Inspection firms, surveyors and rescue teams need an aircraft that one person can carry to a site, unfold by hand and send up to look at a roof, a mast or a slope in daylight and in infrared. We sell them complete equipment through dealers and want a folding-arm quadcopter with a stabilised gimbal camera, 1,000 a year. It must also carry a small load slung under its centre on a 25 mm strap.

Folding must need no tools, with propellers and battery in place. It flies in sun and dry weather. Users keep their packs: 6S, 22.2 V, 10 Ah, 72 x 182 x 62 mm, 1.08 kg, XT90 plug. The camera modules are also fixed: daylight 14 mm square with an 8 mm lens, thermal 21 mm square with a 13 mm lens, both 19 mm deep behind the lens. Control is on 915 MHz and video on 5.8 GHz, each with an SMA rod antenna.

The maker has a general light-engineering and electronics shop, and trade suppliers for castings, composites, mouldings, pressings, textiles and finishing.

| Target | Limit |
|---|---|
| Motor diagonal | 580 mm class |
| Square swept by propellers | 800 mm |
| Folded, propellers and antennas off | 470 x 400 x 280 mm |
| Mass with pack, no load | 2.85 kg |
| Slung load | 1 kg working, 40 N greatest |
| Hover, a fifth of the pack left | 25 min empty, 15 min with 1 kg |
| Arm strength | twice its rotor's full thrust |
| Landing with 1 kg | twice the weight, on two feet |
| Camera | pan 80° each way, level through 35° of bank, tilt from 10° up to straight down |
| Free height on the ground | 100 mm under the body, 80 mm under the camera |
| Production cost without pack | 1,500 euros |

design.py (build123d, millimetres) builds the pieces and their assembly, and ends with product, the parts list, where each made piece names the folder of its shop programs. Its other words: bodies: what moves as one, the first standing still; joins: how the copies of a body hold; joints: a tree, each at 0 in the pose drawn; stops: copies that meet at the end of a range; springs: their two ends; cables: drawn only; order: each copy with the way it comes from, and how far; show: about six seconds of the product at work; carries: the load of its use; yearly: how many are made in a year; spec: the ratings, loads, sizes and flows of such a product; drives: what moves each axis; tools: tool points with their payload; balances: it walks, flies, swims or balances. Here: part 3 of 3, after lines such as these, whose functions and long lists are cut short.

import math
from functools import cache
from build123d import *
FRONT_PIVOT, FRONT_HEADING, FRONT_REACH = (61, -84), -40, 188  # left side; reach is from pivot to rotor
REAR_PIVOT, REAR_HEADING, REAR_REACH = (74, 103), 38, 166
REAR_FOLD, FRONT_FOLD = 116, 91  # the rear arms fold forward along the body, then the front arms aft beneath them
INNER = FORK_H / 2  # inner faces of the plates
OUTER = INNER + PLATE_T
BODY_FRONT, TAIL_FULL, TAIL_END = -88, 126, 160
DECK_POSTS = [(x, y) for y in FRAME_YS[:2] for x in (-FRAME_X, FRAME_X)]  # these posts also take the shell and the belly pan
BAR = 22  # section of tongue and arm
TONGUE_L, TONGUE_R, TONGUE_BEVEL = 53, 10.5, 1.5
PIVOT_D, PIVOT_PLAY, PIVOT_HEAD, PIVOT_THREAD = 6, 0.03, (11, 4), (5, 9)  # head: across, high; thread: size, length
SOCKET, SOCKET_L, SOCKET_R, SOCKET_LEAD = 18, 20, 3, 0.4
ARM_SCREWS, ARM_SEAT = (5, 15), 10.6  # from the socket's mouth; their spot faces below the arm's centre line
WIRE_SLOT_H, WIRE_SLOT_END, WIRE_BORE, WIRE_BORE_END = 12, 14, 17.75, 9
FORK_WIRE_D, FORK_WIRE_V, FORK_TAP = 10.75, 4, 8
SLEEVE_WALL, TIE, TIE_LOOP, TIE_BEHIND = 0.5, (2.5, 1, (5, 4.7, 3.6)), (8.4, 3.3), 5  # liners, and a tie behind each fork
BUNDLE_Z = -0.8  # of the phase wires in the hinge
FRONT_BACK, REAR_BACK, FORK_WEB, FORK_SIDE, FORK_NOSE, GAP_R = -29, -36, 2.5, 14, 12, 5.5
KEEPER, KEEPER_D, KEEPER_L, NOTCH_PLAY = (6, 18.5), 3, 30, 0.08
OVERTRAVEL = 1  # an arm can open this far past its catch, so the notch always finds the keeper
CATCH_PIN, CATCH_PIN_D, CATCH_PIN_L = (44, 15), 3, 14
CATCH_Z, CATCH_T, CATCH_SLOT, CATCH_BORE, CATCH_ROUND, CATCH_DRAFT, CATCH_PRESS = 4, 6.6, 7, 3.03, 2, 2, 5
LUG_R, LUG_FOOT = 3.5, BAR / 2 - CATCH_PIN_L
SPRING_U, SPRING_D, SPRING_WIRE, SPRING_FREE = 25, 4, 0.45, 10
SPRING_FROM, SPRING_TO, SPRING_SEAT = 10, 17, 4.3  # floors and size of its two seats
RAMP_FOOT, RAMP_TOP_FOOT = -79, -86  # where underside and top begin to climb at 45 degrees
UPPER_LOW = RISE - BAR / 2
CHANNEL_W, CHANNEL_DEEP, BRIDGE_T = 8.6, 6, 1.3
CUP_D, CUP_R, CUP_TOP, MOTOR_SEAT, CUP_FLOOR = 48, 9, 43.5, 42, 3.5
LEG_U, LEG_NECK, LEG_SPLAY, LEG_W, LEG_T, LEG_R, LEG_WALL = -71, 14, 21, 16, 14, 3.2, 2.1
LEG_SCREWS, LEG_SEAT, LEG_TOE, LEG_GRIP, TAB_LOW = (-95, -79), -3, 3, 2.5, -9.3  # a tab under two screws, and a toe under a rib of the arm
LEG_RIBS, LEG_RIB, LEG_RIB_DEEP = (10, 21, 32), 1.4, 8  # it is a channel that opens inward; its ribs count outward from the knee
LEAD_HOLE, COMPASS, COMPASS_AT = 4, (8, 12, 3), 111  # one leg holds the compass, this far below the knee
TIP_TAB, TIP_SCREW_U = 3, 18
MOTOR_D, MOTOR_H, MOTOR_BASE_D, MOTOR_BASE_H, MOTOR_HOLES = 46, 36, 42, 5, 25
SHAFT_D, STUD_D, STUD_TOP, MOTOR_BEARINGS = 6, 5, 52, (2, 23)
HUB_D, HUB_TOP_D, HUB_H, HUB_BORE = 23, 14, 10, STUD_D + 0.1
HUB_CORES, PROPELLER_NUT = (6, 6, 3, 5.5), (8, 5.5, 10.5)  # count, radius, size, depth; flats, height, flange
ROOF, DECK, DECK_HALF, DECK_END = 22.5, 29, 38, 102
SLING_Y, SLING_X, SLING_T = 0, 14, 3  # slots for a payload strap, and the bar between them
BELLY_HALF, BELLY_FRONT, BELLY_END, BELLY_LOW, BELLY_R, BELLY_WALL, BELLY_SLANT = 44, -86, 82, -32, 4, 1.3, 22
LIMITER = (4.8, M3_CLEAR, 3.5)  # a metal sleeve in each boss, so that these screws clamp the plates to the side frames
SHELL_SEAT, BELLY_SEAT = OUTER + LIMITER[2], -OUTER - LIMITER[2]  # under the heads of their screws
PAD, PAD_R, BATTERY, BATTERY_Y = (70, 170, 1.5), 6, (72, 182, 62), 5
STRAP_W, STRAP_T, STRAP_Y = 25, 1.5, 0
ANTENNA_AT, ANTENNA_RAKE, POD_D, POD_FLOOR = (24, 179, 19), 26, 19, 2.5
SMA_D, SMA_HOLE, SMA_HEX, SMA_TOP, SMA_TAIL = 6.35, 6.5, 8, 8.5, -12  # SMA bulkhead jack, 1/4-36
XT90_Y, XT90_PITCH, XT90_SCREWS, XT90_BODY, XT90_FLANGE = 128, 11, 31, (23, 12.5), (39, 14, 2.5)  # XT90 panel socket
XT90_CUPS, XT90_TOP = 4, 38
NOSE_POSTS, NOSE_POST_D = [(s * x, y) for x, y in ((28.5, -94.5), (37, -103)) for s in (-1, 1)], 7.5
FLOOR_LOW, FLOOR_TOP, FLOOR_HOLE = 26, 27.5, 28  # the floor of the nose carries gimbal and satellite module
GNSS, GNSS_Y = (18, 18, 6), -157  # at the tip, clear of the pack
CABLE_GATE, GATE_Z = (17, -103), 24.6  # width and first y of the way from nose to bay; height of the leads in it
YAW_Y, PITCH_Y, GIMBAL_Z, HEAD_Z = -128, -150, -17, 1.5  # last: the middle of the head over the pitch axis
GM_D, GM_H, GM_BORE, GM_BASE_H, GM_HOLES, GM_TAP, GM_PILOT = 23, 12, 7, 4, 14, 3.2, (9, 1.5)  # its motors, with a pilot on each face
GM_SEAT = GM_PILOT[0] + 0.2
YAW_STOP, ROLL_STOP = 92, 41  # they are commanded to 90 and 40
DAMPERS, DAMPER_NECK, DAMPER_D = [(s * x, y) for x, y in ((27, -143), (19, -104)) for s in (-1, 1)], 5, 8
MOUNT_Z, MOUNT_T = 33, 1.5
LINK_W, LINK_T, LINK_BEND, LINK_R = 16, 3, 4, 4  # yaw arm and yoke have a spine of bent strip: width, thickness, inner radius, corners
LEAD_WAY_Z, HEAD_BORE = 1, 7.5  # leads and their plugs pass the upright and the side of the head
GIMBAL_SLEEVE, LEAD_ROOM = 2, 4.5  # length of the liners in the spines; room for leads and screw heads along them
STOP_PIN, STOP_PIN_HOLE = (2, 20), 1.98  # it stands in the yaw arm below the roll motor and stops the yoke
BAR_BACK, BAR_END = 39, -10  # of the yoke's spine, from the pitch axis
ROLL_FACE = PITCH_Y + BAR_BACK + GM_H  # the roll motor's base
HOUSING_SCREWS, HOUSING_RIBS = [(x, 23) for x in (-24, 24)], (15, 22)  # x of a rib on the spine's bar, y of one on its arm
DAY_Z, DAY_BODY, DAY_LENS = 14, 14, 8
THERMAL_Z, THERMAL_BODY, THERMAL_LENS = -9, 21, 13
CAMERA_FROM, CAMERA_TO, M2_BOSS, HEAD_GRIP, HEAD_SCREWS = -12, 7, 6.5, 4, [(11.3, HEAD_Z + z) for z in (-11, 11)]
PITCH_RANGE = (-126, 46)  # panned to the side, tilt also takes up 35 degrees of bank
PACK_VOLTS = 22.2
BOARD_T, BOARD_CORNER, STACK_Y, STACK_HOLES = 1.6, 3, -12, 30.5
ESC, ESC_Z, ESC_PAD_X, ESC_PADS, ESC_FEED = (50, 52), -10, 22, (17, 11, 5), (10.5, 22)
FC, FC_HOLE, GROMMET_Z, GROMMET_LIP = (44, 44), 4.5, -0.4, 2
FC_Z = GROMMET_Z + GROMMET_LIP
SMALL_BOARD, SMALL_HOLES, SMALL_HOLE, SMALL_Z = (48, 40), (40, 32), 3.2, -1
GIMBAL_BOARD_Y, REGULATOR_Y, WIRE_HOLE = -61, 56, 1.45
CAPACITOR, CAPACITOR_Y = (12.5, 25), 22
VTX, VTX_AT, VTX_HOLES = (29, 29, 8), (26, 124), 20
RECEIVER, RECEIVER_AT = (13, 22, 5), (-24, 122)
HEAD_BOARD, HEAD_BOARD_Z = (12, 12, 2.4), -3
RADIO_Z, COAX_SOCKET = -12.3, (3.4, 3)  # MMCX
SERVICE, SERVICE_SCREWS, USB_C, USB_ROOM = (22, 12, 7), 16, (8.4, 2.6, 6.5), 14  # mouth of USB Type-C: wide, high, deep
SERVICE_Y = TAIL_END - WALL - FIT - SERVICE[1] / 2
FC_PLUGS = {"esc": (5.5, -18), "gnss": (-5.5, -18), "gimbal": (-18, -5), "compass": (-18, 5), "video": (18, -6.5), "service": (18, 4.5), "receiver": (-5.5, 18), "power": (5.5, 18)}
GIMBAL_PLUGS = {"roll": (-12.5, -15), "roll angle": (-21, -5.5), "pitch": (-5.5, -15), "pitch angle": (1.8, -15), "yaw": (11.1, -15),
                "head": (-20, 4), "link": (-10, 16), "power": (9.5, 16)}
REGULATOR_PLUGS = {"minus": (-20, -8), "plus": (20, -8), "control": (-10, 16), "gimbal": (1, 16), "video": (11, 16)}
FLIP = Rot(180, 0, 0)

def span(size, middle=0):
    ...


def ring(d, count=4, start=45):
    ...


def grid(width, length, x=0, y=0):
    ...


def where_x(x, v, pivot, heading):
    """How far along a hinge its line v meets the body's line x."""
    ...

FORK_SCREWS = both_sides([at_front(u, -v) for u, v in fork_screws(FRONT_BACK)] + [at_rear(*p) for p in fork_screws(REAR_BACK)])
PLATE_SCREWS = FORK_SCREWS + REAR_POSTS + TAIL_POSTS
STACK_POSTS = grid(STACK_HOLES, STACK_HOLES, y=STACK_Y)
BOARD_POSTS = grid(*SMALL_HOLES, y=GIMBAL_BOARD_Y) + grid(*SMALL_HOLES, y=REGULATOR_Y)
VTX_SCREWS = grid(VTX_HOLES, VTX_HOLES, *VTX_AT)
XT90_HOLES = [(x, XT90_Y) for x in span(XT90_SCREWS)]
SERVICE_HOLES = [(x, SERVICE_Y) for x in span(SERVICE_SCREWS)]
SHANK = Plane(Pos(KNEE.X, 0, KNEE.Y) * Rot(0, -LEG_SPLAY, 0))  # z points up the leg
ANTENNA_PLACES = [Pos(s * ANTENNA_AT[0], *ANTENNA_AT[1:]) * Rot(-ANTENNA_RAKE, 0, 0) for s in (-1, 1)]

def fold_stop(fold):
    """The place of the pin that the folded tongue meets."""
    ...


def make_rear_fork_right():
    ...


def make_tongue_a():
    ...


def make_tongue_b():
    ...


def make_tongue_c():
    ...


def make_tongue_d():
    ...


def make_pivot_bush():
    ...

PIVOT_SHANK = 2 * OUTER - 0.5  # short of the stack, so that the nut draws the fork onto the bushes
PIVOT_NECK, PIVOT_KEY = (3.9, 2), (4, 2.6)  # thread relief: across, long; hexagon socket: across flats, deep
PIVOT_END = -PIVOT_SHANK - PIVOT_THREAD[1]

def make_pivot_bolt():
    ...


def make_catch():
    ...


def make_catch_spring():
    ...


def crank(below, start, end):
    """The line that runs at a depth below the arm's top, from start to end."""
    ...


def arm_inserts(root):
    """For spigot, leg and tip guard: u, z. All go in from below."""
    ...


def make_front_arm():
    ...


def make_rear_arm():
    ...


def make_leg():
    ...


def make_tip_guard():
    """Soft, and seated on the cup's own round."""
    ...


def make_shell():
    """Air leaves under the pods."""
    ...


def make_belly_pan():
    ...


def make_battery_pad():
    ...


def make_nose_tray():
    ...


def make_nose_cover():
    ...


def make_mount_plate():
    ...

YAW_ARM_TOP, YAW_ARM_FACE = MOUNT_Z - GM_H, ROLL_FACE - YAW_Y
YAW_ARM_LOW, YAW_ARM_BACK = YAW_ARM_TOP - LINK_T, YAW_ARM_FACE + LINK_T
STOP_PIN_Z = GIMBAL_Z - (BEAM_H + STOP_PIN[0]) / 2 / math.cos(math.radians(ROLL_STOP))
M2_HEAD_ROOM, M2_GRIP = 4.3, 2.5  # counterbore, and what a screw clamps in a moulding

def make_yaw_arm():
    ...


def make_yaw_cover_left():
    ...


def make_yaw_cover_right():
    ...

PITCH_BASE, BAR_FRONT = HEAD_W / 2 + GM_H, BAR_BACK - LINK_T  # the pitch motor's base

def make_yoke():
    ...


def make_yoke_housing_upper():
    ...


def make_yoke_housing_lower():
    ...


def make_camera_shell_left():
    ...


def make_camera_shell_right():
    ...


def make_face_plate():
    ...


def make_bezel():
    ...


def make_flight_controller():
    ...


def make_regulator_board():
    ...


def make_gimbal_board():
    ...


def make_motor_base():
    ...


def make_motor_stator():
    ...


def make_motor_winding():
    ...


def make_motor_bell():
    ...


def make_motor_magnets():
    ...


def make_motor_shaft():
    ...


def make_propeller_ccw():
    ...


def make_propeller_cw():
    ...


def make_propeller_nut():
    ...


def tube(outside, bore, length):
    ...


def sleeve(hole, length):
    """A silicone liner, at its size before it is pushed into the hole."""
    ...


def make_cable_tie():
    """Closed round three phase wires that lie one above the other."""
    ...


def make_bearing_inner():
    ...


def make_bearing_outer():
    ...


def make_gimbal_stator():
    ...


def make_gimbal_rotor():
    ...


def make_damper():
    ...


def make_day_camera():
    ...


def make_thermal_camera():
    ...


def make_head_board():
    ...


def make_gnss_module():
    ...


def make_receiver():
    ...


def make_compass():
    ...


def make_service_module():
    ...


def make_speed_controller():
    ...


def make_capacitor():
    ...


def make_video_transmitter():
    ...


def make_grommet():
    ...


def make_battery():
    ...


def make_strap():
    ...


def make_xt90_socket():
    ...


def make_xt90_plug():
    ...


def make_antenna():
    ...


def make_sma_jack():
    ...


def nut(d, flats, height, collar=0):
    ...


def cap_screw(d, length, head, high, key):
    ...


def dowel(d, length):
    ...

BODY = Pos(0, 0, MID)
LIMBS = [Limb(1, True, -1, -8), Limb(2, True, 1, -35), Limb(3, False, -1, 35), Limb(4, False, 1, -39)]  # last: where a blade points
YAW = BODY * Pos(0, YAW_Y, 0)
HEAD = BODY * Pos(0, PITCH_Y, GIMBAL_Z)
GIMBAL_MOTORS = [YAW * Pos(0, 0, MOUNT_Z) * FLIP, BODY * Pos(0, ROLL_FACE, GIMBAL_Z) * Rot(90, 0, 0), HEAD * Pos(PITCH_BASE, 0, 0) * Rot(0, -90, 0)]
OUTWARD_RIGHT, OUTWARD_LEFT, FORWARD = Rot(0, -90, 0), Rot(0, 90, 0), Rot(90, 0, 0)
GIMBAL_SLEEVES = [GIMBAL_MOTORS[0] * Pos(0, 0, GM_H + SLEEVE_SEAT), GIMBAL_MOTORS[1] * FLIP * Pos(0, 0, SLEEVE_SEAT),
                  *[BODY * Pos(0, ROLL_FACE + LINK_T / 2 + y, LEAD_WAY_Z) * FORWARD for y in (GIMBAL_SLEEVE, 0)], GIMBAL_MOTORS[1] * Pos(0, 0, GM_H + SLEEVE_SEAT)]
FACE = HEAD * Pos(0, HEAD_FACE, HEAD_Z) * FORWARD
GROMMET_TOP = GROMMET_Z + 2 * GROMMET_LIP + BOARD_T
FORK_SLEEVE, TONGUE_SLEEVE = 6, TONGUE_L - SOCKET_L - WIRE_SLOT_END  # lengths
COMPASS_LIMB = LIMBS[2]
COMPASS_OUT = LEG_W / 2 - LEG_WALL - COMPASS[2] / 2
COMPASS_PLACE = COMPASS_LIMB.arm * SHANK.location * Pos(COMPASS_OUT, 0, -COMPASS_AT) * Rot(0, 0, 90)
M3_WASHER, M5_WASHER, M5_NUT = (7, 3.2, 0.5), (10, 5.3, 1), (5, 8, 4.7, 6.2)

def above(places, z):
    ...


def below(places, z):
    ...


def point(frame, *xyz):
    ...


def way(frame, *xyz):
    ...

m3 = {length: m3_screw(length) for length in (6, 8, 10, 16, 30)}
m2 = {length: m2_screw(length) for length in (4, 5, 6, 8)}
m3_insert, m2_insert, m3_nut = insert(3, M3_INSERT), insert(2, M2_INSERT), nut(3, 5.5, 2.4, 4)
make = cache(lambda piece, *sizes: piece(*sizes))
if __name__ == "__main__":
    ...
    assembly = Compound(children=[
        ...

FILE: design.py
        LIMBS[2].fork * make_rear_fork_right(),  # Rear fork right-1
        *[limb.fork * Pos(*KEEPER, -KEEPER_L / 2) * make(dowel, KEEPER_D, KEEPER_L) for limb in LIMBS],  # Keeper
        *[limb.fork * Pos(*fold_stop(limb.fold), -KEEPER_L / 2) * make(dowel, KEEPER_D, KEEPER_L) for limb in LIMBS],  # Fold stop
        *[limb.fork * Pos(limb.back + (FORK_WEB - FORK_SLEEVE) / 2, FORK_WIRE_V) * OUTWARD_LEFT * make(sleeve, FORK_WIRE_D, FORK_SLEEVE) for limb in LIMBS],  # Fork sleeve
        *[limb.pivot * Pos(WIRE_SLOT_END, 0) * OUTWARD_LEFT * make(sleeve, WIRE_BORE, TONGUE_SLEEVE) for limb in LIMBS],  # Tongue sleeve
        *[limb.hinge * Pos(limb.back - TIE_BEHIND, limb.hand * FORK_WIRE_V, BUNDLE_Z) * OUTWARD_RIGHT * make(make_cable_tie) for limb in LIMBS],  # Cable tie
        *[limb.pivot * Pos(0, 0, OUTER) * make(make_pivot_bolt) for limb in LIMBS],  # Pivot bolt
        *[limb.pivot * FLIP * Pos(0, 0, OUTER) * make(tube, *M5_WASHER) for limb in LIMBS],  # Pivot washer
        *[limb.pivot * FLIP * Pos(0, 0, OUTER + M5_WASHER[2]) * make(nut, *M5_NUT) for limb in LIMBS],  # Pivot nut
        LIMBS[0].pivot * make_tongue_a(),  # Tongue A-1

        LIMBS[1].pivot * make_tongue_b(),  # Tongue B-1
        LIMBS[3].pivot * make_tongue_c(),  # Tongue C-1
        LIMBS[2].pivot * make_tongue_d(),  # Tongue D-1
        *[limb.pivot * end * Pos(0, 0, BAR / 2) * make(make_pivot_bush) for limb in LIMBS for end in (Rot(), FLIP)],  # Pivot bush
        *[limb.catch * make(make_catch) for limb in LIMBS],  # Catch
        *[limb.pivot * Pos(CATCH_PIN[0], limb.hand * CATCH_PIN[1], LUG_FOOT) * make(dowel, CATCH_PIN_D, CATCH_PIN_L) for limb in LIMBS],  # Catch pin
        *[limb.catch * Pos(SPRING_U, SPRING_TO, 0) * FORWARD * make(make_catch_spring) for limb in LIMBS],  # Catch spring
        *[limb.arm * make(make_front_arm) for limb in LIMBS if limb.front],  # Front arm
        *[limb.arm * make(make_rear_arm) for limb in LIMBS if not limb.front],  # Rear arm
        *[limb.arm * Pos(u, 0, z) * FLIP * m3_insert for limb in LIMBS for u, z in arm_inserts(TONGUE_L - limb.reach)],  # Arm insert
        *[limb.hinge * Pos(TONGUE_L - u, 0, -ARM_SEAT) * FLIP * make(cap_screw, 3, 8, 5.5, 3, 2.5) for limb in LIMBS for u in ARM_SCREWS],  # Arm screw
        *[limb.arm * make(make_leg) for limb in LIMBS],  # Leg
        *[limb.arm * Pos(u, 0, LEG_SEAT - LEG_GRIP) * FLIP * make(tube, *M3_WASHER) for limb in LIMBS for u in LEG_SCREWS],  # Leg washer
        *[limb.arm * Pos(u, 0, LEG_SEAT - LEG_GRIP - M3_WASHER[2]) * FLIP * m3[8] for limb in LIMBS for u in LEG_SCREWS],  # Leg screw
        COMPASS_PLACE * make_compass(),  # Compass-1
        *[limb.arm * make(make_tip_guard) for limb in LIMBS],  # Tip guard
        *[limb.arm * Pos(TIP_SCREW_U, 0, UPPER_LOW) * FLIP * m3[8] for limb in LIMBS],  # Tip screw
        *[limb.motor * make(make_motor_base) for limb in LIMBS],  # Motor base
        *[limb.motor * make(make_motor_stator) for limb in LIMBS],  # Motor stator
        *[limb.motor * make(make_motor_winding) for limb in LIMBS],  # Motor winding
        *[limb.motor * Pos(0, 0, z) * make(make_bearing_outer) for limb in LIMBS for z in MOTOR_BEARINGS],  # Motor bearing outer
        *[limb.rotor * Pos(0, 0, z) * make(make_bearing_inner) for limb in LIMBS for z in MOTOR_BEARINGS],  # Motor bearing inner
        *[limb.rotor * make(make_motor_bell) for limb in LIMBS],  # Motor bell
        *[limb.rotor * make(make_motor_magnets) for limb in LIMBS],  # Motor magnets
        *[limb.rotor * make(make_motor_shaft) for limb in LIMBS],  # Motor shaft
        *[limb.motor * Pos(x, y, -CUP_FLOOR) * FLIP * m3[8] for limb in LIMBS for x, y in ring(MOTOR_HOLES)],  # Motor screw
        *[limb.rotor * Pos(0, 0, MOTOR_H) * make_propeller_ccw() for limb in LIMBS if limb.hand > 0],  # Propeller CCW
        *[limb.rotor * Pos(0, 0, MOTOR_H) * make(make_propeller_cw) for limb in LIMBS if limb.hand < 0],  # Propeller CW
        *[limb.rotor * Pos(0, 0, MOTOR_H + HUB_H) * make(make_propeller_nut) for limb in LIMBS],  # Propeller nut
        BODY * make_shell(),  # Shell-1
        *[place * make(tube, *LIMITER) for place in above(DECK_POSTS, OUTER) + below(DECK_POSTS, -OUTER)],  # Limiter
        *[place * m3[10] for place in above(DECK_POSTS, SHELL_SEAT)],  # Shell screw
        BODY * make_belly_pan(),  # Belly pan-1
        *[place * m3[10] for place in below(DECK_POSTS, BELLY_SEAT)],  # Belly screw
        BODY * make_nose_tray(),  # Nose tray-1
        BODY * make_nose_cover(),  # Nose cover-1
        *[place * m3_insert for place in below(NOSE_POSTS, FLOOR_TOP)],  # Nose insert
        *[place * m3[16] for place in below(NOSE_POSTS, INNER)],  # Nose screw
        BODY * Pos(0, BATTERY_Y, DECK) * make_battery_pad(),  # Battery pad-1
        BODY * Pos(0, BATTERY_Y, DECK + PAD[2]) * make_battery(),  # Battery-1
        BODY * Pos(0, STRAP_Y, 0) * make_strap(),  # Strap-1
        BODY * Pos(0, XT90_Y, 0) * make_xt90_socket(),  # Battery socket-1
        BODY * Pos(0, XT90_Y, 0) * make_xt90_plug(),  # Battery plug-1
        *[place * m3[10] for place in above(XT90_HOLES, OUTER + XT90_FLANGE[2])],  # Socket screw
        *[place * m3_nut for place in below(XT90_HOLES, INNER)],  # Socket nut
        *[BODY * place * make(make_antenna) for place in ANTENNA_PLACES],  # Antenna
        *[BODY * place * make(make_sma_jack) for place in ANTENNA_PLACES],  # Antenna jack
        *[BODY * place * make(nut, SMA_D, SMA_HEX, 2) for place in ANTENNA_PLACES],  # Antenna nut
        *[place * m3[30] for place in below(STACK_POSTS, -OUTER)],  # Stack screw
        *[place * make(tube, 6, 3, ESC_Z + INNER) for place in above(STACK_POSTS, -INNER)],  # Stack foot
        BODY * Pos(0, STACK_Y, ESC_Z) * make_speed_controller(),  # Speed controller-1
        *[place * make(tube, 6, 3.2, GROMMET_Z - ESC_Z - BOARD_T) for place in above(STACK_POSTS, ESC_Z + BOARD_T)],  # Stack spacer
        *[place * make(make_grommet) for place in above(STACK_POSTS, GROMMET_Z)],  # Grommet
        BODY * Pos(0, STACK_Y, FC_Z) * make_flight_controller(),  # Flight controller-1
        *[place * m3_nut for place in above(STACK_POSTS, GROMMET_TOP)],  # Stack nut
        *[place * make(tube, 6, 3, SMALL_Z + INNER) for place in above(BOARD_POSTS, -INNER)],  # Board spacer
        *[place * m3[6] for place in below(BOARD_POSTS, -OUTER)],  # Spacer screw
        BODY * Pos(0, GIMBAL_BOARD_Y, SMALL_Z) * make_gimbal_board(),  # Gimbal board-1
        BODY * Pos(0, REGULATOR_Y, SMALL_Z) * make_regulator_board(),  # Regulator board-1
        *[place * m3[6] for place in above(BOARD_POSTS, SMALL_Z + BOARD_T)],  # Board screw
        BODY * Pos(0, CAPACITOR_Y + CAPACITOR[1], CAPACITOR[0] / 2 - INNER) * FORWARD * make_capacitor(),  # Capacitor-1
        BODY * Pos(*VTX_AT, -INNER) * make_video_transmitter(),  # Video transmitter-1
        *[place * m2[5] for place in below(VTX_SCREWS, -OUTER)],  # Transmitter screw
        BODY * Pos(0, SERVICE_Y, -INNER) * make_service_module(),  # Service module-1
        *[place * m2[5] for place in below(SERVICE_HOLES, -OUTER)],  # Service screw
        BODY * Pos(*RECEIVER_AT, -INNER) * make_receiver(),  # Receiver-1
        BODY * Pos(0, GNSS_Y, FLOOR_TOP) * make_gnss_module(),  # Satellite module-1
        *[place * make(make_damper) for place in above(DAMPERS, FLOOR_LOW)],  # Damper
        YAW * Pos(0, 0, MOUNT_Z) * make_mount_plate(),  # Mount plate-1
        *[place * make(make_gimbal_stator) for place in GIMBAL_MOTORS],  # Gimbal stator
        *[place * make(make_gimbal_rotor) for place in GIMBAL_MOTORS],  # Gimbal rotor
        *[GIMBAL_MOTORS[0] * Pos(x, y, -MOUNT_T) * FLIP * m2[4] for x, y in ring(GM_HOLES)],  # Mount screw
        *[place * Pos(x, y, -LINK_T) * FLIP * m2[5] for place in GIMBAL_MOTORS[1:] for x, y in ring(GM_HOLES)],  # Stator screw
        *[place * Pos(x, y, GM_H + LINK_T) * m2[5] for place in GIMBAL_MOTORS[:2] for x, y in ring(GM_HOLES)],  # Rotor screw
        *[GIMBAL_MOTORS[2] * Pos(x, y, GM_H + M2_GRIP) * m2[5] for x, y in ring(GM_HOLES)],  # Head screw
        YAW * make_yaw_arm(),  # Yaw arm-1
        HEAD * make_yoke(),  # Yoke-1
        *[place * make(sleeve, GM_SEAT, GIMBAL_SLEEVE) for place in GIMBAL_SLEEVES],  # Gimbal sleeve
        YAW * make_yaw_cover_left(),  # Yaw cover left-1
        YAW * make_yaw_cover_right(),  # Yaw cover right-1
        YAW * Pos(0, YAW_ARM_BACK, STOP_PIN_Z) * FORWARD * dowel(*STOP_PIN),  # Stop pin-1
        HEAD * make_yoke_housing_upper(),  # Yoke housing upper-1
        HEAD * make_yoke_housing_lower(),  # Yoke housing lower-1
        *[HEAD * Pos(x, y) * FLIP * m2_insert for x, y in HOUSING_SCREWS],  # Housing insert
        *[HEAD * Pos(x, y, -M2_GRIP) * FLIP * m2[6] for x, y in HOUSING_SCREWS],  # Housing screw
        HEAD * make_camera_shell_left(),  # Camera shell left-1
        HEAD * make_camera_shell_right(),  # Camera shell right-1
        *[HEAD * Pos(0, y, z) * OUTWARD_RIGHT * m2_insert for y, z in HEAD_SCREWS],  # Camera insert
        *[HEAD * Pos(-HEAD_GRIP, y, z) * OUTWARD_RIGHT * m2[8] for y, z in HEAD_SCREWS],  # Camera screw
        HEAD * Pos(0, 0, DAY_Z) * FORWARD * make_day_camera(),  # Day camera-1
        HEAD * Pos(0, 0, THERMAL_Z) * FORWARD * make_thermal_camera(),  # Thermal camera-1
        HEAD * Pos(-THERMAL_BODY / 2, 0, HEAD_BOARD_Z) * OUTWARD_RIGHT * make_head_board(),  # Head board-1
        FACE * make_face_plate(),  # Face plate-1
        FACE * make_bezel(),  # Bezel-1
    ])


# Cables


def cable(d, finish, *corners):
    """A cable along (body, point) corners, each rounded as widely as its neighbours allow, up to four diameters."""
    points = [p for _, p in corners]
    legs = [b - a for a, b in zip(points, points[1:])]
    wanted = [0] + [4 * d * math.tan(math.radians(a.get_angle(b)) / 2) for a, b in zip(legs, legs[1:])] + [0]
    share = [min(1, leg.length / (a + b)) if a + b else 1 for leg, a, b in zip(legs, wanted, wanted[1:])]
    through = [(corners[0][0], points[0], legs[0])]
    for k in range(1, len(legs)):
        back = wanted[k] * min(share[k - 1], share[k])
        through += [(corners[k][0], points[k] + leg.normalized() * reach, leg) for leg, reach in ((legs[k - 1], -back), (legs[k], back))]
    through.append((corners[-1][0], points[-1], legs[-1]))
    apart = through[:1] + [b for a, b in zip(through, through[1:]) if (b[1] - a[1]).length > 0.5]
    return {"d": d, "finish": finish, "through": [[body, list(p), list(leg.normalized())] for body, p, leg in apart[:-1] + through[-1:]]}


def on(body, frame, *points):
    return [(body, point(frame, *p)) for p in points]


def in_bay(d, finish, *points):
    return cable(d, finish, *on("frame", BODY, *points))


def hop(start, end, level, *between, d=1.3):
    """A plugged lead that rises from one board, crosses the bay and comes down on another."""
    return in_bay(d, "black rubber", start, (*start[:2], level), *[(*p, level) for p in between], (*end[:2], level), end)


def plug(plugs, name, y, z):
    return plugs[name][0], plugs[name][1] + y, z + BOARD_T


def fc(name):
    return plug(FC_PLUGS, name, STACK_Y, FC_Z)


def gimbal(name):
    return plug(GIMBAL_PLUGS, name, GIMBAL_BOARD_Y, SMALL_Z)


def regulator(name):
    return plug(REGULATOR_PLUGS, name, REGULATOR_Y, SMALL_Z)


PHASE_D, PHASE_PITCH, PHASE_LANE = 2.6, 2.7, 26.5  # 16 AWG; the lane runs between the boards and the side frames
ESC_TOP, FEED_Y = ESC_Z + BOARD_T, STACK_Y + ESC_FEED[1]


def eased(line):
    """Each rounded 45 degree corner as two, so that a cable follows its arc."""
    corners, share = [Vector(c[:2]) for c in line], math.tan(math.radians(22.5)) - math.tan(math.radians(11.25))
    between = [b + (other - b).normalized() * corner[2] * share for a, b, c, corner in zip(corners, corners[1:], corners[2:], line[1:]) for other in (a, c)]
    return [(p.X, p.Y) for p in (corners[0], *between, corners[-1])]


def through_hinge(limb, start, depth, across, high, wide=0):
    """Along the arm's channel at a depth, then past the pivot bolt at a height, to the lane in the bay. It passes on the inside of the fold, which slackens it."""
    link, root = f"{limb.name} arm", TONGUE_L - limb.reach
    run = [c for c in reversed(eased(crank(depth, root - 4, -40))) if c[0] <= start]
    pivot, heading = (FRONT_PIVOT, FRONT_HEADING) if limb.front else (REAR_PIVOT, REAR_HEADING)
    beside, lane = (PIVOT_D + PHASE_D) / 2 + 0.7 + wide, where_x(PHASE_LANE, math.copysign(FORK_WIRE_V, heading), pivot, heading)
    return [*on(link, limb.arm, *[(u, across, z) for u, z in run], (root - SOCKET_L, across, high + 4 - (high - BUNDLE_Z) / 2)),
            *on(link, limb.hinge, (WIRE_SLOT_END, -limb.hand * (beside - 2), high), (0, -limb.hand * beside, high)),
            *on("frame", limb.hinge, *[(u, limb.hand * (FORK_WIRE_V - wide), high) for u in (limb.back + FORK_SLEEVE, lane)])]


def phase_wire(limb, k):
    """Flat in the arm's channel, and one above the other from the pivot bolt to the speed controller."""
    across, aft, high, low = k * PHASE_PITCH * limb.hand, -1 if limb.front else 1, BUNDLE_Z + k * PHASE_PITCH, ESC_TOP + PHASE_D / 2
    lane, pad = limb.side * PHASE_LANE, STACK_Y + aft * ESC_PADS[k + 1]
    return cable(PHASE_D, "black rubber", *on(f"{limb.name} arm", limb.arm, *[(u, across, MOTOR_SEAT + 2.5) for u in (-MOTOR_BASE_D / 2, -26)]),
                 *through_hinge(limb, -40, CHANNEL_DEEP - PHASE_D / 2 - 0.3, across, high),
                 *on("frame", BODY, (lane, pad + aft * (18 + 2 * k), high), (limb.side * ESC_PAD_X, pad + aft * 4, low), (limb.side * ESC_PAD_X, pad, low)))


def compass_lead(limb):
    """Up the leg, and then with the phase wires."""
    clear = LEG_W / 2 - LEG_WALL - LEG_RIB_DEEP - 2  # of the ribs
    leg = on(f"{limb.name} arm", limb.arm * SHANK.location, (COMPASS_OUT - COMPASS[2] / 2, 0, 3 - COMPASS_AT), (clear, 0, 3 - COMPASS_AT), (clear, 0, 0))
    up, over = on(f"{limb.name} arm", limb.arm, (LEG_U, 0, LEG_SEAT - LEG_GRIP), (LEG_U, 0, 22)), CHANNEL_DEEP - PHASE_D - 0.6
    return cable(1.3, "grey rubber", *leg, *up, *through_hinge(limb, RAMP_TOP_FOOT + 6, over, PHASE_PITCH / 2, BUNDLE_Z + PHASE_PITCH / 2, 1.2),
                 *on("frame", BODY, (limb.side * PHASE_LANE, 50, 10), (limb.side * PHASE_LANE, fc("compass")[1], 10), (*fc("compass")[:2], 10), fc("compass")))


LEAD_D, HEAD_LEAD_D, LEAD_LIFT = 1.2, 1.6, 3.1  # the gimbal's leads run in its housings, and rise over the rims of the liners


def to_gimbal_board(x, end):
    return on("frame", BODY, (x, CABLE_GATE[1] + 6, GATE_Z), (x, BODY_FRONT + 9, GATE_Z), (x, BODY_FRONT + 15, INNER - 3), (*end[:2], INNER - 5), end)


def through_yaw(x, name):
    low, high = YAW_ARM_LOW - LEAD_LIFT, MOUNT_Z + 7
    return (on("yaw arm", BODY, (x, ROLL_FACE - LEAD_LIFT, low), (x, YAW_Y, low)) + on("frame", BODY, (x, YAW_Y, high), (x, YAW_Y + 18, high)) + to_gimbal_board(x, gimbal(name)))


def through_roll(beside, x, name, z=0):
    lane, behind = BAR_FRONT - LEAD_LIFT, ROLL_FACE + LINK_T + LEAD_LIFT
    return (on("yoke", HEAD, (beside, lane, z), (x, lane, z))
            + on("yaw arm", BODY, (x, behind, GIMBAL_Z), (x, behind, LEAD_WAY_Z), (x, ROLL_FACE - LEAD_LIFT, LEAD_WAY_Z)) + through_yaw(x, name))


def coax(place, x, socket):
    """With a loop in the tail, so that the shell can be laid beside the aircraft and the plug reached."""
    tail, down, side = point(place, 0, 0, SMA_TAIL), way(place, 0, 0, -1), math.copysign(1, x)
    loop = [(side * 27, 155, 6), (side * 33, 105, 6), (side * 20, 105, 2), (x, 156, 2), (x, 156, RADIO_Z)]
    return in_bay(1.8, "brown plastic", tail, tail + down * 7, *loop, (x, socket + COAX_SOCKET[1], RADIO_Z))


def supply(side):
    """One pole, from the pack to the speed controller, its capacitor and the regulator."""
    colour, pin, pad, top = "red rubber" if side > 0 else "black rubber", side * XT90_PITCH / 2, side * ESC_FEED[0], ESC_TOP + 2.5
    tap = regulator("plus" if side > 0 else "minus")
    return [in_bay(5, colour, (pin, BATTERY_Y + BATTERY[1] / 2, 60), (pin, XT90_Y, 60), (pin, XT90_Y, XT90_TOP)),
            in_bay(5, colour, (pin, XT90_Y, XT90_CUPS), (pin, XT90_Y, -11.5), (pin, 90, -11.5), (pad, 60, top), (pad, FEED_Y, top)),
            in_bay(0.8, "tinned copper", (side * 2.5, CAPACITOR_Y, ESC_TOP + 0.4), (side * 2.5, CAPACITOR_Y - 3, ESC_TOP + 0.4), (side * 7, FEED_Y + 2, ESC_TOP + 0.4)),
            in_bay(1.6, colour, (side * (ESC_FEED[0] + 3.5), FEED_Y + 2, ESC_TOP + 0.8), (side * (ESC_FEED[0] + 4.5), tap[1] - 4, ESC_TOP + 0.8),
                   (*tap[:2], ESC_TOP + 0.8), (*tap[:2], SMALL_Z))]


VTX_FRONT, GNSS_BACK, GNSS_LEAD_Z = VTX_AT[1] - VTX[1] / 2, GNSS_Y + GNSS[1] / 2, FLOOR_TOP + 2
HEAD_BOARD_X = -THERMAL_BODY / 2 - 0.6

# Supply and stop circuit
#   22.2 V (25.2 V full), 16 A in hover, 90 A for seconds: 6S 10 Ah pack with its own protection -> XT90 -> 10 AWG
#     -> four-channel speed controller, 60 A a channel, with 1000 uF across it -> three 16 AWG phase wires to each motor (30 A peak)
#     The flight controller reads the controller's shunt and limits the common throttle to the plug's 90 A, which lifts 95 N; one motor still gets its peak.
#     The controller senses back-EMF, so there are no encoders or brakes. A rotor hovers at 4100 rpm and lifts 30 N at 8000 rpm.
#   12 V, 3 A from the regulator board, behind its own 3 A fuse; 2.6 A at most are drawn: video transmitter with its fan, overlay and recorder (0.67 A);
#     gimbal board -> two leads each to the yaw, roll and pitch motor (three phases, 0.6 A; angle sensor), and one to the head board
#     (inertial sensor and video switch on one bus, 0.16 A) -> a lead each to the day and the thermal camera
#   5 V, 1 A from the regulator board, behind its own 1 A fuse: flight controller with its log memory -> receiver, satellite module, compass in the rear right leg,
#     service module (USB, boot button, buzzer, status light), and signal leads to speed controller, gimbal board and video transmitter
#   Stop: a disarm command stops all four motors, a lost link or a low pack lands the aircraft, and pulling the XT90 plug isolates it
#   Power and phase wires are soldered to the speed controller through the top plate's window, before the flight controller goes in.
#   A braided sleeve keeps the phase wires off the edges of the arm
#   The other leads end in keyed plugs, which are not drawn, simplified. Those of the gimbal pass its 7 mm bores: the head's five-way plug
#     (6.6 across corners) first, then the four-way (5.7) and three-way ones (4.9).
cables = [
    *supply(1), *supply(-1),
    *[phase_wire(limb, k) for limb in LIMBS for k in (-1, 0, 1)],
    compass_lead(COMPASS_LIMB),
    hop(regulator("control"), fc("power"), 13),
    hop(regulator("gimbal"), gimbal("power"), 13, (24, 60), (24, -36), d=1.6),
    hop(fc("gimbal"), gimbal("link"), 12, (-10, -22)),
    hop((fc("esc")[0], STACK_Y - ESC[1] / 2 + 1, ESC_TOP + 3), fc("esc"), 11, d=1.1),
    hop(fc("receiver"), (RECEIVER_AT[0], RECEIVER_AT[1] - 9, RECEIVER[2] / 2 - INNER), 13, (-16, 40), (-16, 95)),
    *[in_bay(1.3, "black rubber", start, (*start[:2], 14.5), (x, 92, 14.5), (x, 92, RADIO_Z), (x, VTX_FRONT, RADIO_Z))
      for start, x in ((regulator("video"), VTX_AT[0] - 5), (fc("video"), VTX_AT[0]))],
    in_bay(1.6, "black rubber", fc("service"), (*fc("service")[:2], 12), (4, -2, 13), (-11, 96, 13), (-11, 112, RADIO_Z), (-9, SERVICE_Y - SERVICE[1] / 2, RADIO_Z)),
    in_bay(1.3, "black rubber", *[(x, y, GNSS_LEAD_Z) for x, y in ((-5.5, GNSS_BACK), (-5.5, GNSS_BACK + 3), (-16, YAW_Y - 8), (-16, YAW_Y + 8), (-5.5, CABLE_GATE[1] - 2))],
           (-5.5, CABLE_GATE[1] + 7, GATE_Z), (*fc("gnss")[:2], GATE_Z), fc("gnss")),
    coax(ANTENNA_PLACES[0], RECEIVER_AT[0], RECEIVER_AT[1] + RECEIVER[1] / 2),
    coax(ANTENNA_PLACES[1], VTX_AT[0], VTX_AT[1] + VTX[1] / 2),
    *[cable(LEAD_D, "black rubber", *on("frame", YAW, (x, math.sqrt(GM_D ** 2 / 4 - x ** 2), MOUNT_Z - 2), (x, CABLE_GATE[1] - YAW_Y - 2, MOUNT_Z - 2)),
            *to_gimbal_board(x, tuple(Vector(gimbal("yaw")) + Vector(pins, 0, 0))))
      for x, pins in ((4.5, -1.5), (6, 1.5))],
    *[cable(LEAD_D, "black rubber", *on("yaw arm", BODY, (x, ROLL_FACE - LEAD_LIFT, GIMBAL_Z + math.sqrt(GM_D ** 2 / 4 - x ** 2))), *through_yaw(x, name))
      for x, name in ((-2.4, "roll angle"), (2.4, "roll"))],
    *[cable(LEAD_D, "black rubber", *on("yoke", HEAD, (PITCH_BASE - 1.1, GM_D / 2, z)), *through_roll(PITCH_BASE - 1.1, x, name, z)) for x, z, name in ((-1.3, -0.7, "pitch"), (1.3, 0.7, "pitch angle"))],
    cable(HEAD_LEAD_D, "grey rubber", *on("camera", HEAD, (-THERMAL_BODY / 2 - HEAD_BOARD[2], 0, 0)), *on("yoke", HEAD, (-PITCH_BASE, 0, 0)), *through_roll(-PITCH_BASE, 0, "head")),
    cable(1, "grey rubber", *on("camera", HEAD, (HEAD_BOARD_X, 0, HEAD_BOARD_Z + HEAD_BOARD[1] / 2), (HEAD_BOARD_X, 0, DAY_Z), (-DAY_BODY / 2, 0, DAY_Z))),
    cable(1, "grey rubber", *on("camera", HEAD, (HEAD_BOARD_X, 0, HEAD_BOARD_Z - HEAD_BOARD[1] / 2), (HEAD_BOARD_X - 3, 0, -14), (-THERMAL_BODY / 2, 0, -14))),
]


# The product


def copies(piece, last, first=1):
    return [f"{piece}-{k}" for k in range(first, last + 1)]


def made(name, material, finish):
    return {name: {"folder": name.lower().replace(" ", "_"), "material": material, "finish": finish}}


def bought(what, *names, **more):
    return {name: {"bought": what, **more} for name in names}


def tapped(d, pitch, places, start, end, male=False):
    return [{"male": male, "d": d, "pitch": pitch, "from": [x, y, start], "to": [x, y, end]} for x, y in places]


def put(names, side, travel=30):
    return {"put": [names] if isinstance(names, str) else names, "from": list(side), "travel": travel}


def group(name, first, *steps):
    return {"group": name, "steps": [{"put": [first] if isinstance(first, str) else first}, *steps]}


UP, DOWN, LEFT, RIGHT, AHEAD, AFT = (0, 0, 1), (0, 0, -1), (1, 0, 0), (-1, 0, 0), (0, -1, 0), (0, 1, 0)
AXIS = [(0, 0)]
GREY, LIGHT_GREY, MID_GREY, BLACK, BLACK_METAL, BLADE_GREY = "#7d7f80 plastic", "#b4b6b7 plastic", "#6a6b6d plastic", "#18181a plastic", "black anodised", "#4a4b4d plastic"
MOTOR = "brushless outrunner motor 4014, 400 KV, 6S, 35 A, shaft 6, stud M5 and two drive pegs"
GIMBAL_MOTOR = "hollow-shaft brushless gimbal motor 23 x 12, bore 7, with angle sensor, 12 V 0.6 A, 0.03 N m"
PROPELLER = "three-blade multirotor propeller 12.5 x 8 inch, balanced, bore 5 with drive holes"
FIXED_MOTOR_PARTS, TURNING_MOTOR_PARTS = ("Motor base", "Motor stator", "Motor winding"), ("Motor bell", "Motor magnets", "Motor shaft")

pieces = {
    **made("Bottom plate", "aluminium 7075-T6", BLACK_METAL), **made("Top plate", "aluminium 7075-T6", BLACK_METAL),
    **made("Side frame", "aluminium 7075-T6", BLACK_METAL), **made("Standoff", "aluminium 6061-T6", BLACK_METAL),
    **made("Front fork", "aluminium 6061-T6", BLACK_METAL),
    **made("Rear fork left", "aluminium 6061-T6", BLACK_METAL), **made("Rear fork right", "aluminium 6061-T6", BLACK_METAL),
    **made("Tongue A", "aluminium 6061-T6", BLACK_METAL), **made("Tongue B", "aluminium 6061-T6", BLACK_METAL),
    **made("Tongue C", "aluminium 6061-T6", BLACK_METAL), **made("Tongue D", "aluminium 6061-T6", BLACK_METAL),
    **made("Pivot bolt", "aluminium 7075-T6", BLACK_METAL),
    **made("Catch", "stainless steel 17-4PH", "#55565a paint"), **made("Catch spring", "stainless steel 304", "stainless steel"),
    **made("Front arm", "PA6-GF30", GREY), **made("Rear arm", "PA6-GF30", GREY), **made("Leg", "PA6-GF30", BLACK), **made("Tip guard", "TPU", BLACK),
    **made("Shell", "ASA", GREY), **made("Belly pan", "ASA", BLACK), **made("Nose tray", "ASA", MID_GREY), **made("Nose cover", "ASA", LIGHT_GREY),
    **made("Battery pad", "rubber EPDM", "black rubber"), **made("Mount plate", "aluminium 5052-H32", BLACK_METAL),
    **made("Yaw arm", "aluminium 5052-H32", BLACK_METAL), **made("Yaw cover left", "PC-ABS", BLACK), **made("Yaw cover right", "PC-ABS", BLACK),
    **made("Yoke", "aluminium 5052-H32", BLACK_METAL), **made("Yoke housing upper", "PC-ABS", BLACK), **made("Yoke housing lower", "PC-ABS", BLACK),
    **made("Camera shell left", "PC-ABS", BLACK), **made("Camera shell right", "PC-ABS", BLACK),
    **made("Face plate", "acrylic", "#0c0c0e plastic"), **made("Bezel", "aluminium 6061-T6", "#a8642c anodised"),
    **made("Flight controller", "FR4", "green"), **made("Regulator board", "FR4", "green"), **made("Gimbal board", "FR4", "green"),
    **bought("ISO7380 M3x6", "Bottom screw", "Top screw", "Spacer screw", "Board screw", finish="blackened steel"),
    **bought("ISO7380 M3x8", "Leg screw", "Tip screw", "Motor screw", finish="blackened steel"),
    **bought("ISO7380 M3x10", "Socket screw", "Shell screw", "Belly screw", finish="blackened steel"),
    **bought("ISO7380 M3x16", "Nose screw", finish="blackened steel"), **bought("ISO7380 M3x30", "Stack screw"), **bought("ISO4762 M3x8", "Arm screw", finish="blackened steel"),
    **bought("ISO4762 M2x4", "Mount screw"), **bought("ISO4762 M2x5", "Stator screw", "Rotor screw", "Head screw", "Transmitter screw", "Service screw", finish="blackened steel"),
    **bought("ISO4762 M2x6", "Housing screw", finish="blackened steel"), **bought("ISO4762 M2x8", "Camera screw", finish="blackened steel"),
    **bought("INSERT M3x6", "Nose insert", "Arm insert"), **bought("INSERT M2x4", "Camera insert", "Housing insert"), **bought("ISO7089 M3", "Leg washer", finish="blackened steel"),
    **bought("ISO10511 M3", "Socket nut", "Stack nut"), **bought("ISO7040 M5", "Pivot nut", finish="blackened steel"),
    **bought("ISO7089 M5", "Pivot washer", finish="blackened steel"), **bought("flanged plain bush 6 x 8 x 6, flange 12, plastic", "Pivot bush", finish=BLACK),
    **bought("low flanged propeller lock nut M5, aluminium", "Propeller nut", material="aluminium", finish="dark grey anodised", grams=0.7,
             threads=tapped(STUD_D, 0.8, AXIS, 0, PROPELLER_NUT[1])),
    **bought("hardened dowel pin 3 m6 x 30, steel, ISO 8734", "Keeper", "Fold stop", material="hardened steel", finish="blackened steel", grams=1.7),
    **bought("hardened dowel pin 3 m6 x 14, steel, ISO 8734", "Catch pin", material="hardened steel", finish="blackened steel", grams=0.8),
    **bought("hardened dowel pin 2 m6 x 20, steel, ISO 8734", "Stop pin", material="hardened steel", finish="blackened steel", grams=0.5),
    **bought(MOTOR, "Motor base", material="aluminium", finish=BLACK_METAL, grams=20, threads=tapped(3, 0.5, ring(MOTOR_HOLES), 0, MOTOR_BASE_H)),
    **bought(MOTOR, "Motor stator", material="electrical steel", finish="steel", grams=42), **bought(MOTOR, "Motor winding", material="copper", finish="copper", grams=28),
    **bought(MOTOR, "Motor bearing outer", material="steel", finish="steel", grams=2), **bought(MOTOR, "Motor bearing inner", material="steel", finish="steel", grams=1),
    **bought(MOTOR, "Motor bell", material="aluminium and steel", finish=BLACK_METAL, grams=35), **bought(MOTOR, "Motor magnets", material="neodymium", finish="nickel", grams=20),
    **bought(MOTOR, "Motor shaft", material="steel", finish="steel", grams=9, threads=tapped(STUD_D, 0.8, AXIS, MOTOR_H + HUB_H - 2, STUD_TOP, male=True)),
    **bought(f"{PROPELLER}, anticlockwise", "Propeller CCW", material="PA6-GF30", finish=BLADE_GREY, grams=22),
    **bought(f"{PROPELLER}, clockwise", "Propeller CW", material="PA6-GF30", finish=BLADE_GREY, grams=22),
    **bought(GIMBAL_MOTOR, "Gimbal stator", material="aluminium", finish=BLACK_METAL, grams=8, threads=tapped(2, 0.4, ring(GM_HOLES), 0, GM_TAP)),
    **bought(GIMBAL_MOTOR, "Gimbal rotor", material="aluminium", finish=BLACK_METAL, grams=6, threads=tapped(2, 0.4, ring(GM_HOLES), GM_H, GM_H - GM_TAP)),
    **bought("gimbal damper ball 8 mm", "Damper", material="silicone", finish="black rubber", grams=0.4),
    **bought("daylight camera module 14 x 14, 5 V 1 W", "Day camera", material="plastic", finish=BLACK, grams=5),
    **bought("thermal camera core 21 x 21 with germanium lens, 5 V 0.6 W", "Thermal camera", material="aluminium", finish=BLACK_METAL, grams=16),
    **bought("inertial sensor and two-camera video switch module 12 x 12", "Head board", material="FR4", finish="green", grams=1),
    **bought("lithium polymer battery pack 6S, 22.2 V, 10 Ah, with protection, thermistor and XT90 lead", "Battery", material="plastic", finish="#2a2a2c plastic",
             grams=1080),  # its cut-out is the only protection of the main leads
    **bought("hook-and-loop battery strap 25 x 400", "Strap", material="fabric", finish="black fabric", grams=14),
    **bought("XT90 panel socket, 90 A", "Battery socket", material="PA6", finish="yellow plastic", grams=10),

    **bought("XT90-S anti-spark plug of the pack's lead, 90 A", "Battery plug", material="PA6", finish="yellow plastic", grams=8),
    **bought("rod antenna with SMA plug, 915 MHz or 5.8 GHz", "Antenna", material="plastic", finish="#232325 plastic", grams=18, threads=tapped(SMA_D, 0.706, AXIS, 2.5, SMA_TOP)),
    **bought("SMA bulkhead jack", "Antenna jack", material="brass", finish="gold", grams=3, threads=tapped(SMA_D, 0.706, AXIS, -POD_FLOOR, SMA_TOP, male=True)),
    **bought("SMA nut 1/4-36", "Antenna nut", material="brass", finish="gold", grams=0.5, threads=tapped(SMA_D, 0.706, AXIS, 0, 2)),
    **bought("four-channel brushless speed controller, 6S, 4 x 60 A", "Speed controller", material="FR4", finish="#202428 plastic", grams=28),
    **bought("electrolytic capacitor 1000 uF 35 V", "Capacitor", material="aluminium", finish="#1c2c50 plastic", grams=5),
    **bought("video transmitter 5.8 GHz with fan, overlay and recorder, 12 V 8 W", "Video transmitter", material="aluminium", finish=BLACK_METAL, grams=20,
             threads=tapped(2, 0.4, grid(VTX_HOLES, VTX_HOLES), 0, 5)),
    **bought("control receiver module 915 MHz, 5 V", "Receiver", material="FR4", finish="green", grams=2),
    **bought("satellite receiver module 18 x 18, 5 V", "Satellite module", material="ceramic", finish="#c8b89a plastic", grams=7),
    **bought("potted magnetometer module 8 x 12 with screened lead, 3.3 V", "Compass", material="FR4", finish=BLACK, grams=1),
    **bought("USB-C extension module with boot button, buzzer and status LED, 5 V", "Service module", material="FR4", finish=BLACK, grams=3,
             threads=tapped(2, 0.4, [(x, 0) for x in span(SERVICE_SCREWS)], 0, 5)),
    **bought("aluminium round spacer M3 x 6, threaded, outside 6", "Stack foot", material="aluminium", finish="aluminium", grams=0.4,
             threads=tapped(3, 0.5, AXIS, 0, ESC_Z + INNER)),
    **bought("aluminium round spacer M3 x 8, plain, outside 6", "Stack spacer", material="aluminium", finish="aluminium", grams=0.4),
    **bought("aluminium round spacer M3 x 15, threaded, outside 6", "Board spacer", material="aluminium", finish="aluminium", grams=0.9,
             threads=tapped(3, 0.5, AXIS, 0, SMALL_Z + INNER)),
    **bought("knurled compression limiter for M3, 3.5 long, outside 4.8", "Limiter", material="aluminium", finish="aluminium", grams=0.1),
    **bought("silicone cable sleeve 11 x 0.5", "Fork sleeve", material="silicone", finish="black rubber", grams=0.2),
    **bought("silicone cable sleeve 18 x 0.5", "Tongue sleeve", material="silicone", finish="black rubber", grams=0.7),
    **bought("silicone cable sleeve 9.5 x 0.5", "Gimbal sleeve", material="silicone", finish="black rubber", grams=0.1),
    **bought("cable tie 2.5 x 100, nylon, 80 N", "Cable tie", material="pa66", finish=BLACK, grams=0.3, flexible=True),
    **bought("soft-mount grommet M3", "Grommet", material="silicone", finish="blue rubber", grams=0.1),
}
pieces["Pivot bolt"]["threads"] = tapped(PIVOT_THREAD[0], 0.8, AXIS, -PIVOT_SHANK - PIVOT_NECK[1], PIVOT_END, male=True)

bodies = {
    "frame": ["Bottom plate-1"],
    "yaw arm": ["Gimbal rotor-1", "Yaw arm-1", "Yaw cover left-1", "Yaw cover right-1", "Stop pin-1", "Gimbal stator-2",
                *copies("Gimbal sleeve", 4), *copies("Rotor screw", 4), *copies("Stator screw", 4)],
    "yoke": ["Gimbal rotor-2", "Yoke-1", "Yoke housing upper-1", "Yoke housing lower-1", "Gimbal sleeve-5", "Gimbal stator-3",
             *copies("Rotor screw", 8, 5), *copies("Stator screw", 8, 5), *copies("Housing insert", 2), *copies("Housing screw", 2)],
    "camera": ["Gimbal rotor-3", "Camera shell left-1", "Camera shell right-1", "Day camera-1", "Thermal camera-1", "Head board-1", "Face plate-1", "Bezel-1",
               *copies("Head screw", 4), *copies("Camera insert", 2), *copies("Camera screw", 2)],
}
joins = [  # every screw that ends in a tapped hole or an insert gets medium threadlocker
    # but the nose, shell, belly, head, camera and housing screws lie in ASA or PC-ABS: they come with a nylon locking patch instead, and go in dry
    ["Strap-1", "Battery-1", "tie"], ["Strap-1", "Shell-1", "tie"],  # drawn tight through its buckle and shut by hook and loop
    ["Battery plug-1", "Battery socket-1", "press"],  # its sprung contacts hold it, and it is pulled by hand
    # double-sided tape, which peels off for service
    ["Battery pad-1", "Shell-1", "glue"], ["Receiver-1", "Bottom plate-1", "glue"], ["Satellite module-1", "Nose tray-1", "glue"], ["Head board-1", "Thermal camera-1", "glue"],
    ["Bezel-1", "Camera shell left-1", "glue"], ["Bezel-1", "Camera shell right-1", "glue"],
    # silicone adhesive
    ["Capacitor-1", "Bottom plate-1", "glue"], ["Day camera-1", "Camera shell left-1", "glue"], ["Thermal camera-1", "Camera shell left-1", "glue"],
    ["Yaw cover left-1", "Yaw arm-1", "glue"], ["Yaw cover right-1", "Yaw arm-1", "glue"], ["Compass-1", *COMPASS_LIMB.own("Leg"), "glue"],
    *[[name, "Yaw arm-1", "press"] for name in ("Stop pin-1", *copies("Gimbal sleeve", 4))], ["Gimbal sleeve-5", "Yoke-1", "press"],
    # the inserts and limiters are knurled and melted in
    *[[name, "Shell-1", "press"] for name in copies("Limiter", 4)], *[[name, "Belly pan-1", "press"] for name in copies("Limiter", 8, 5)],
    *[[name, "Nose cover-1", "press"] for name in copies("Nose insert", 4)], *[[name, "Camera shell left-1", "press"] for name in copies("Camera insert", 2)],
    *[[name, "Yoke housing upper-1", "press"] for name in copies("Housing insert", 2)],
    *[[name, plate_copy, "snap"] for name in copies("Damper", 4) for plate_copy in ("Nose tray-1", "Mount plate-1")],
]
joints = [
    {"name": "yaw", "type": "hinge", "on": "frame", "moves": "yaw arm", "at": list(point(YAW, 0, 0, YAW_ARM_TOP)), "axis": UP, "range": [-YAW_STOP, YAW_STOP]},
    {"name": "roll", "type": "hinge", "on": "yaw arm", "moves": "yoke", "at": list(point(HEAD, 0, BAR_BACK, 0)), "axis": AHEAD, "range": [-ROLL_STOP, ROLL_STOP]},
    {"name": "pitch", "type": "hinge", "on": "yoke", "moves": "camera", "at": list(HEAD.position), "axis": RIGHT, "range": list(PITCH_RANGE)},
]
drives = [{"joint": joint, "by": [f"Gimbal stator-{k}", f"Gimbal rotor-{k}"], "rated": 0.012, "peak": 0.03, "speed": 100} for k, joint in enumerate(("yaw", "roll", "pitch"), 1)]
meeting = [[(f"Yaw cover {side}-1", "Nose tray-1") for side in ("left", "right")], [("Yoke housing lower-1", "Stop pin-1")] * 2,
           [("Camera shell right-1", f"Yoke housing {half}-1") for half in ("upper", "lower")]]
stops = [{"joint": joint["name"], "at": end, "between": list(pair)} for joint, pairs in zip(joints, meeting) for end, pair in zip(joint["range"], pairs)]
springs, arm_steps = [], []

for limb in LIMBS:
    link, fold, catch, rotor = (f"{limb.name} {part}" for part in ("arm", "fold", "catch", "rotor"))
    (lever,), (keeper,), (end_stop,), (spring,), (leg,) = (limb.own(piece) for piece in ("Catch", "Keeper", "Fold stop", "Catch spring", "Leg"))
    fixed = limb.own(*FIXED_MOTOR_PARTS) + limb.own("Motor bearing outer", each=2)
    turning = limb.own(*TURNING_MOTOR_PARTS) + limb.own("Motor bearing inner", each=2)
    bushes, inserts, out, up, beside = limb.own("Pivot bush", each=2), limb.own("Arm insert", each=5), way(limb.hinge, 1, 0, 0), way(limb.pivot, 0, 0, 1), way(limb.catch, 0, 1, 0)
    washers, screws, compass = limb.own("Leg washer", each=2), limb.own("Leg screw", each=2), ["Compass-1"] * (limb is COMPASS_LIMB)
    bodies[link] = [limb.tongue_copy, limb.arm_copy, *bushes, *inserts, *fixed, *washers, *screws, *compass, *limb.own("Arm screw", each=2), *limb.own("Motor screw", each=4),
                    *limb.own("Catch pin", "Catch spring", "Tongue sleeve", "Leg", "Tip guard", "Tip screw")]
    bodies[catch] = [lever]
    bodies[rotor] = [*turning, limb.propeller_copy, *limb.own("Propeller nut")]
    joins += [*[[name, limb.fork_copy, "press"] for name in limb.own("Keeper", "Fold stop", "Fork sleeve")], *[[name, limb.arm_copy, "press"] for name in inserts],
              *[[name, limb.tongue_copy, "press"] for name in bushes + limb.own("Catch pin", "Tongue sleeve")]]
    first = {f"{other.name} rotor": other.parked for other in LIMBS}  # the blades are parked, and the rear arms fold before the front ones
    first |= {f"{other.name} {joint}": value for other in LIMBS if limb.front and not other.front for joint, value in (("catch", CATCH_PRESS), ("fold", other.fold))}
    joints += [
        {"name": fold, "type": "hinge", "on": "frame", "moves": link, "at": list(limb.hinge.position), "axis": list(way(limb.fork, 0, 0, -1)), "range": [-OVERTRAVEL, limb.fold],
         "after": {catch: CATCH_PRESS, **first}, "holds_by": [lever, keeper]},  # the pivot nut's friction holds it folded
        {"name": catch, "type": "hinge", "on": link, "moves": catch, "at": list(point(limb.catch, *CATCH_PIN, 0)), "axis": list(way(limb.catch, 0, 0, 1)), "range": [0, CATCH_PRESS]},
        {"name": rotor, "type": "hinge", "on": link, "moves": rotor, "at": list(limb.motor.position), "axis": [0, 0, limb.hand]},
    ]
    stops += [{"joint": fold, "at": -OVERTRAVEL, "between": [limb.tongue_copy, limb.fork_copy]},
              {"joint": fold, "at": limb.fold, "between": [limb.tongue_copy, end_stop]},
              {"joint": catch, "at": 0, "between": [lever, keeper]}, {"joint": catch, "at": CATCH_PRESS, "between": [lever, limb.tongue_copy]}]
    springs.append({"copy": spring, "from": [link, list(point(limb.catch, SPRING_U, SPRING_FROM, 0))], "to": [catch, list(point(limb.catch, SPRING_U, SPRING_TO, 0))]})
    drives.append({"joint": rotor, "by": limb.own("Motor stator", "Motor bell"), "rated": 0.45, "peak": 0.7, "speed": 8000 * 6})
    arm_steps += [
        group(f"{limb.name} tongue", limb.tongue_copy, put(bushes[0], up), put(bushes[1], -up), put(limb.own("Tongue sleeve"), out, 50),
              put(spring, beside), put(lever, beside), put(limb.own("Catch pin"), up)),
        group(f"{limb.name} hinge", limb.fork_copy, put(limb.own("Fork sleeve"), -out), put(f"@{limb.name} tongue", out, 40), put(limb.own("Pivot bolt"), up, 50),
              put(limb.own("Pivot washer"), -up), put(limb.own("Pivot nut"), -up), put([keeper, end_stop], up, 40)),
        group(link, limb.arm_copy, put(inserts, DOWN), put(leg, DOWN), put(washers, DOWN), put(screws, DOWN), *[put(name, way(COMPASS_PLACE, 0, 1, 0)) for name in compass],
              put(limb.own("Tip guard"), out), put(limb.own("Tip screw"), DOWN), put(fixed + turning, UP), put(limb.own("Motor screw", each=4), DOWN),
              put(f"@{limb.name} hinge", -out), put(limb.own("Arm screw", each=2), DOWN)),
        put(f"@{link}", UP, 50), put([f"Bottom screw-{k}" for k, (x, y) in enumerate(FORK_SCREWS, 1) if (x * limb.side > 0, y < 0) == (True, limb.front)], DOWN),
    ]

FORKS_DONE, ALL_SCREWS = len(FORK_SCREWS), len(PLATE_SCREWS)
order = [
    {"put": ["Bottom plate-1"]},
    put(copies("Stack screw", 4), DOWN, 40), put(copies("Stack foot", 4), UP), put("Speed controller-1", UP), put(copies("Stack spacer", 4), UP),
    put(copies("Board spacer", 8) + ["Capacitor-1", "Receiver-1", "Video transmitter-1", "Service module-1"], UP),
    put(copies("Spacer screw", 8) + copies("Transmitter screw", 4) + copies("Service screw", 2), DOWN),
    put(["Gimbal board-1", "Regulator board-1"], UP), put(copies("Board screw", 8), UP),
    *arm_steps, {"put": copies("Cable tie", 4), "in_place": "tied"},
    put(copies("Side frame", 2) + copies("Standoff", 2), UP, 40), put(copies("Bottom screw", ALL_SCREWS, FORKS_DONE + 1), DOWN),
    group("top plate", "Top plate-1", put("Battery socket-1", UP), put(copies("Socket screw", 2), UP), put(copies("Socket nut", 2), DOWN)),
    put("@top plate", UP), put(copies("Top screw", ALL_SCREWS), UP),
    group("flight controller", "Flight controller-1", put(copies("Grommet", 4), UP)), put("@flight controller", UP), put(copies("Stack nut", 4), UP),
    group("belly pan", "Belly pan-1", put(copies("Limiter", 8, 5), UP)), put("@belly pan", DOWN, 50), put(copies("Belly screw", 4), DOWN),
    group("camera", "Camera shell left-1", put(copies("Camera insert", 2), RIGHT), put(["Gimbal stator-3", "Gimbal rotor-3"], LEFT), put(copies("Head screw", 4), RIGHT),
          put(["Day camera-1", "Thermal camera-1"], RIGHT), put("Head board-1", RIGHT), put("Camera shell right-1", RIGHT), put(copies("Camera screw", 2), RIGHT),
          put("Face plate-1", AHEAD), put("Bezel-1", AHEAD)),
    group("yoke", "Yoke-1", put(["Gimbal stator-2", "Gimbal rotor-2"], AFT), put(copies("Rotor screw", 8, 5), AHEAD), put("Gimbal sleeve-5", AHEAD),
          put("@camera", RIGHT, 70), put(copies("Stator screw", 8, 5), LEFT), group("upper housing", "Yoke housing upper-1", put(copies("Housing insert", 2), DOWN)),
          put("@upper housing", UP, 40), put("Yoke housing lower-1", DOWN, 40), put(copies("Housing screw", 2), DOWN)),
    group("gimbal", "Yaw arm-1", put(["Gimbal stator-1", "Gimbal rotor-1"], UP), put(copies("Rotor screw", 4), DOWN), put("Gimbal sleeve-1", DOWN),
          put(["Stop pin-1", "Gimbal sleeve-4"], AHEAD), put("@yoke", AHEAD, 60), put(copies("Stator screw", 4), AFT), put(copies("Gimbal sleeve", 3, 2), AFT),
          put("Yaw cover left-1", LEFT), put("Yaw cover right-1", RIGHT)),
    group("nose", "Nose tray-1", put(copies("Damper", 4) + ["Satellite module-1"], UP), put("Mount plate-1", UP), put("@gimbal", DOWN, 40), put(copies("Mount screw", 4), UP)),
    group("shell", "Shell-1", put(copies("Limiter", 4), DOWN, 40), {"put": copies("Antenna jack", 2), "path": [list(way(ANTENNA_PLACES[0], 0, 0, -13)), [0, 0, -30]]},
          put(copies("Antenna nut", 2), way(ANTENNA_PLACES[0], 0, 0, 1))),
    put("@shell", UP, 60), put(copies("Shell screw", 4), UP),
    put("@nose", AHEAD, 60), group("nose cover", "Nose cover-1", put(copies("Nose insert", 4), DOWN)), put("@nose cover", UP, 40), put(copies("Nose screw", 4), DOWN),
    put(copies("Antenna", 2), way(ANTENNA_PLACES[0], 0, 0, 1)),
    put("Battery pad-1", UP), put("Battery-1", UP), {"put": ["Strap-1"], "in_place": "threaded"}, put("Battery plug-1", UP),
    put([limb.propeller_copy for limb in LIMBS], UP), put(copies("Propeller nut", 4), UP),
]


HINGE_MOMENT = 12000  # N mm that a locked hinge holds: twice full thrust


def moves(joint, value, limbs=LIMBS):
    return {f"{limb.name} {joint}": value for limb in limbs}


product = {
    "name": "Folding-arm camera quadcopter",
    "yearly": 1000,
    "pieces": pieces, "bodies": bodies, "joins": joins, "joints": joints, "stops": stops, "springs": springs, "drives": drives, "cables": cables, "order": order,
    "balances": True,
    "tools": [{"on": "Belly pan-1", "at": list(point(BODY, 0, SLING_Y, BELLY_LOW)), "payload_kg": 1}],
    "show": [
        {"move": {**moves("rotor", 3 * 360), "yaw": 90, "pitch": -30, "roll": -20}, "seconds": 1, "steady": True},
        {"move": {**moves("rotor", 6 * 360), "yaw": -90, "pitch": -90, "roll": 20}, "seconds": 1.2, "steady": True},
        {"move": {**{f"{limb.name} rotor": 8 * 360 + limb.parked for limb in LIMBS}, "yaw": 0, "pitch": 0, "roll": 0}, "seconds": 0.9},
        {"move": moves("catch", CATCH_PRESS), "seconds": 0.2},
        {"move": moves("fold", REAR_FOLD, LIMBS[2:]), "seconds": 0.9},
        {"move": moves("fold", FRONT_FOLD, LIMBS[:2]), "seconds": 0.9},
        {"move": moves("fold", 0, LIMBS[:2]), "seconds": 0.6},
        {"move": moves("fold", 0, LIMBS[2:]), "seconds": 0.6},
        {"move": moves("catch", 0), "seconds": 0.2},
    ],
    "carries": [{"on": ["Belly pan-1"], "newtons": 40}],  # the greatest slung load; 1 kg is the working load
    "spec": {
        "grams": 2850,
        "volts": PACK_VOLTS,
        "loads": [{"on": limb.arm_copy, "newtons": round(HINGE_MOMENT / limb.reach), "way": UP, "at": list(limb.motor.position)} for limb in LIMBS],
    },
}
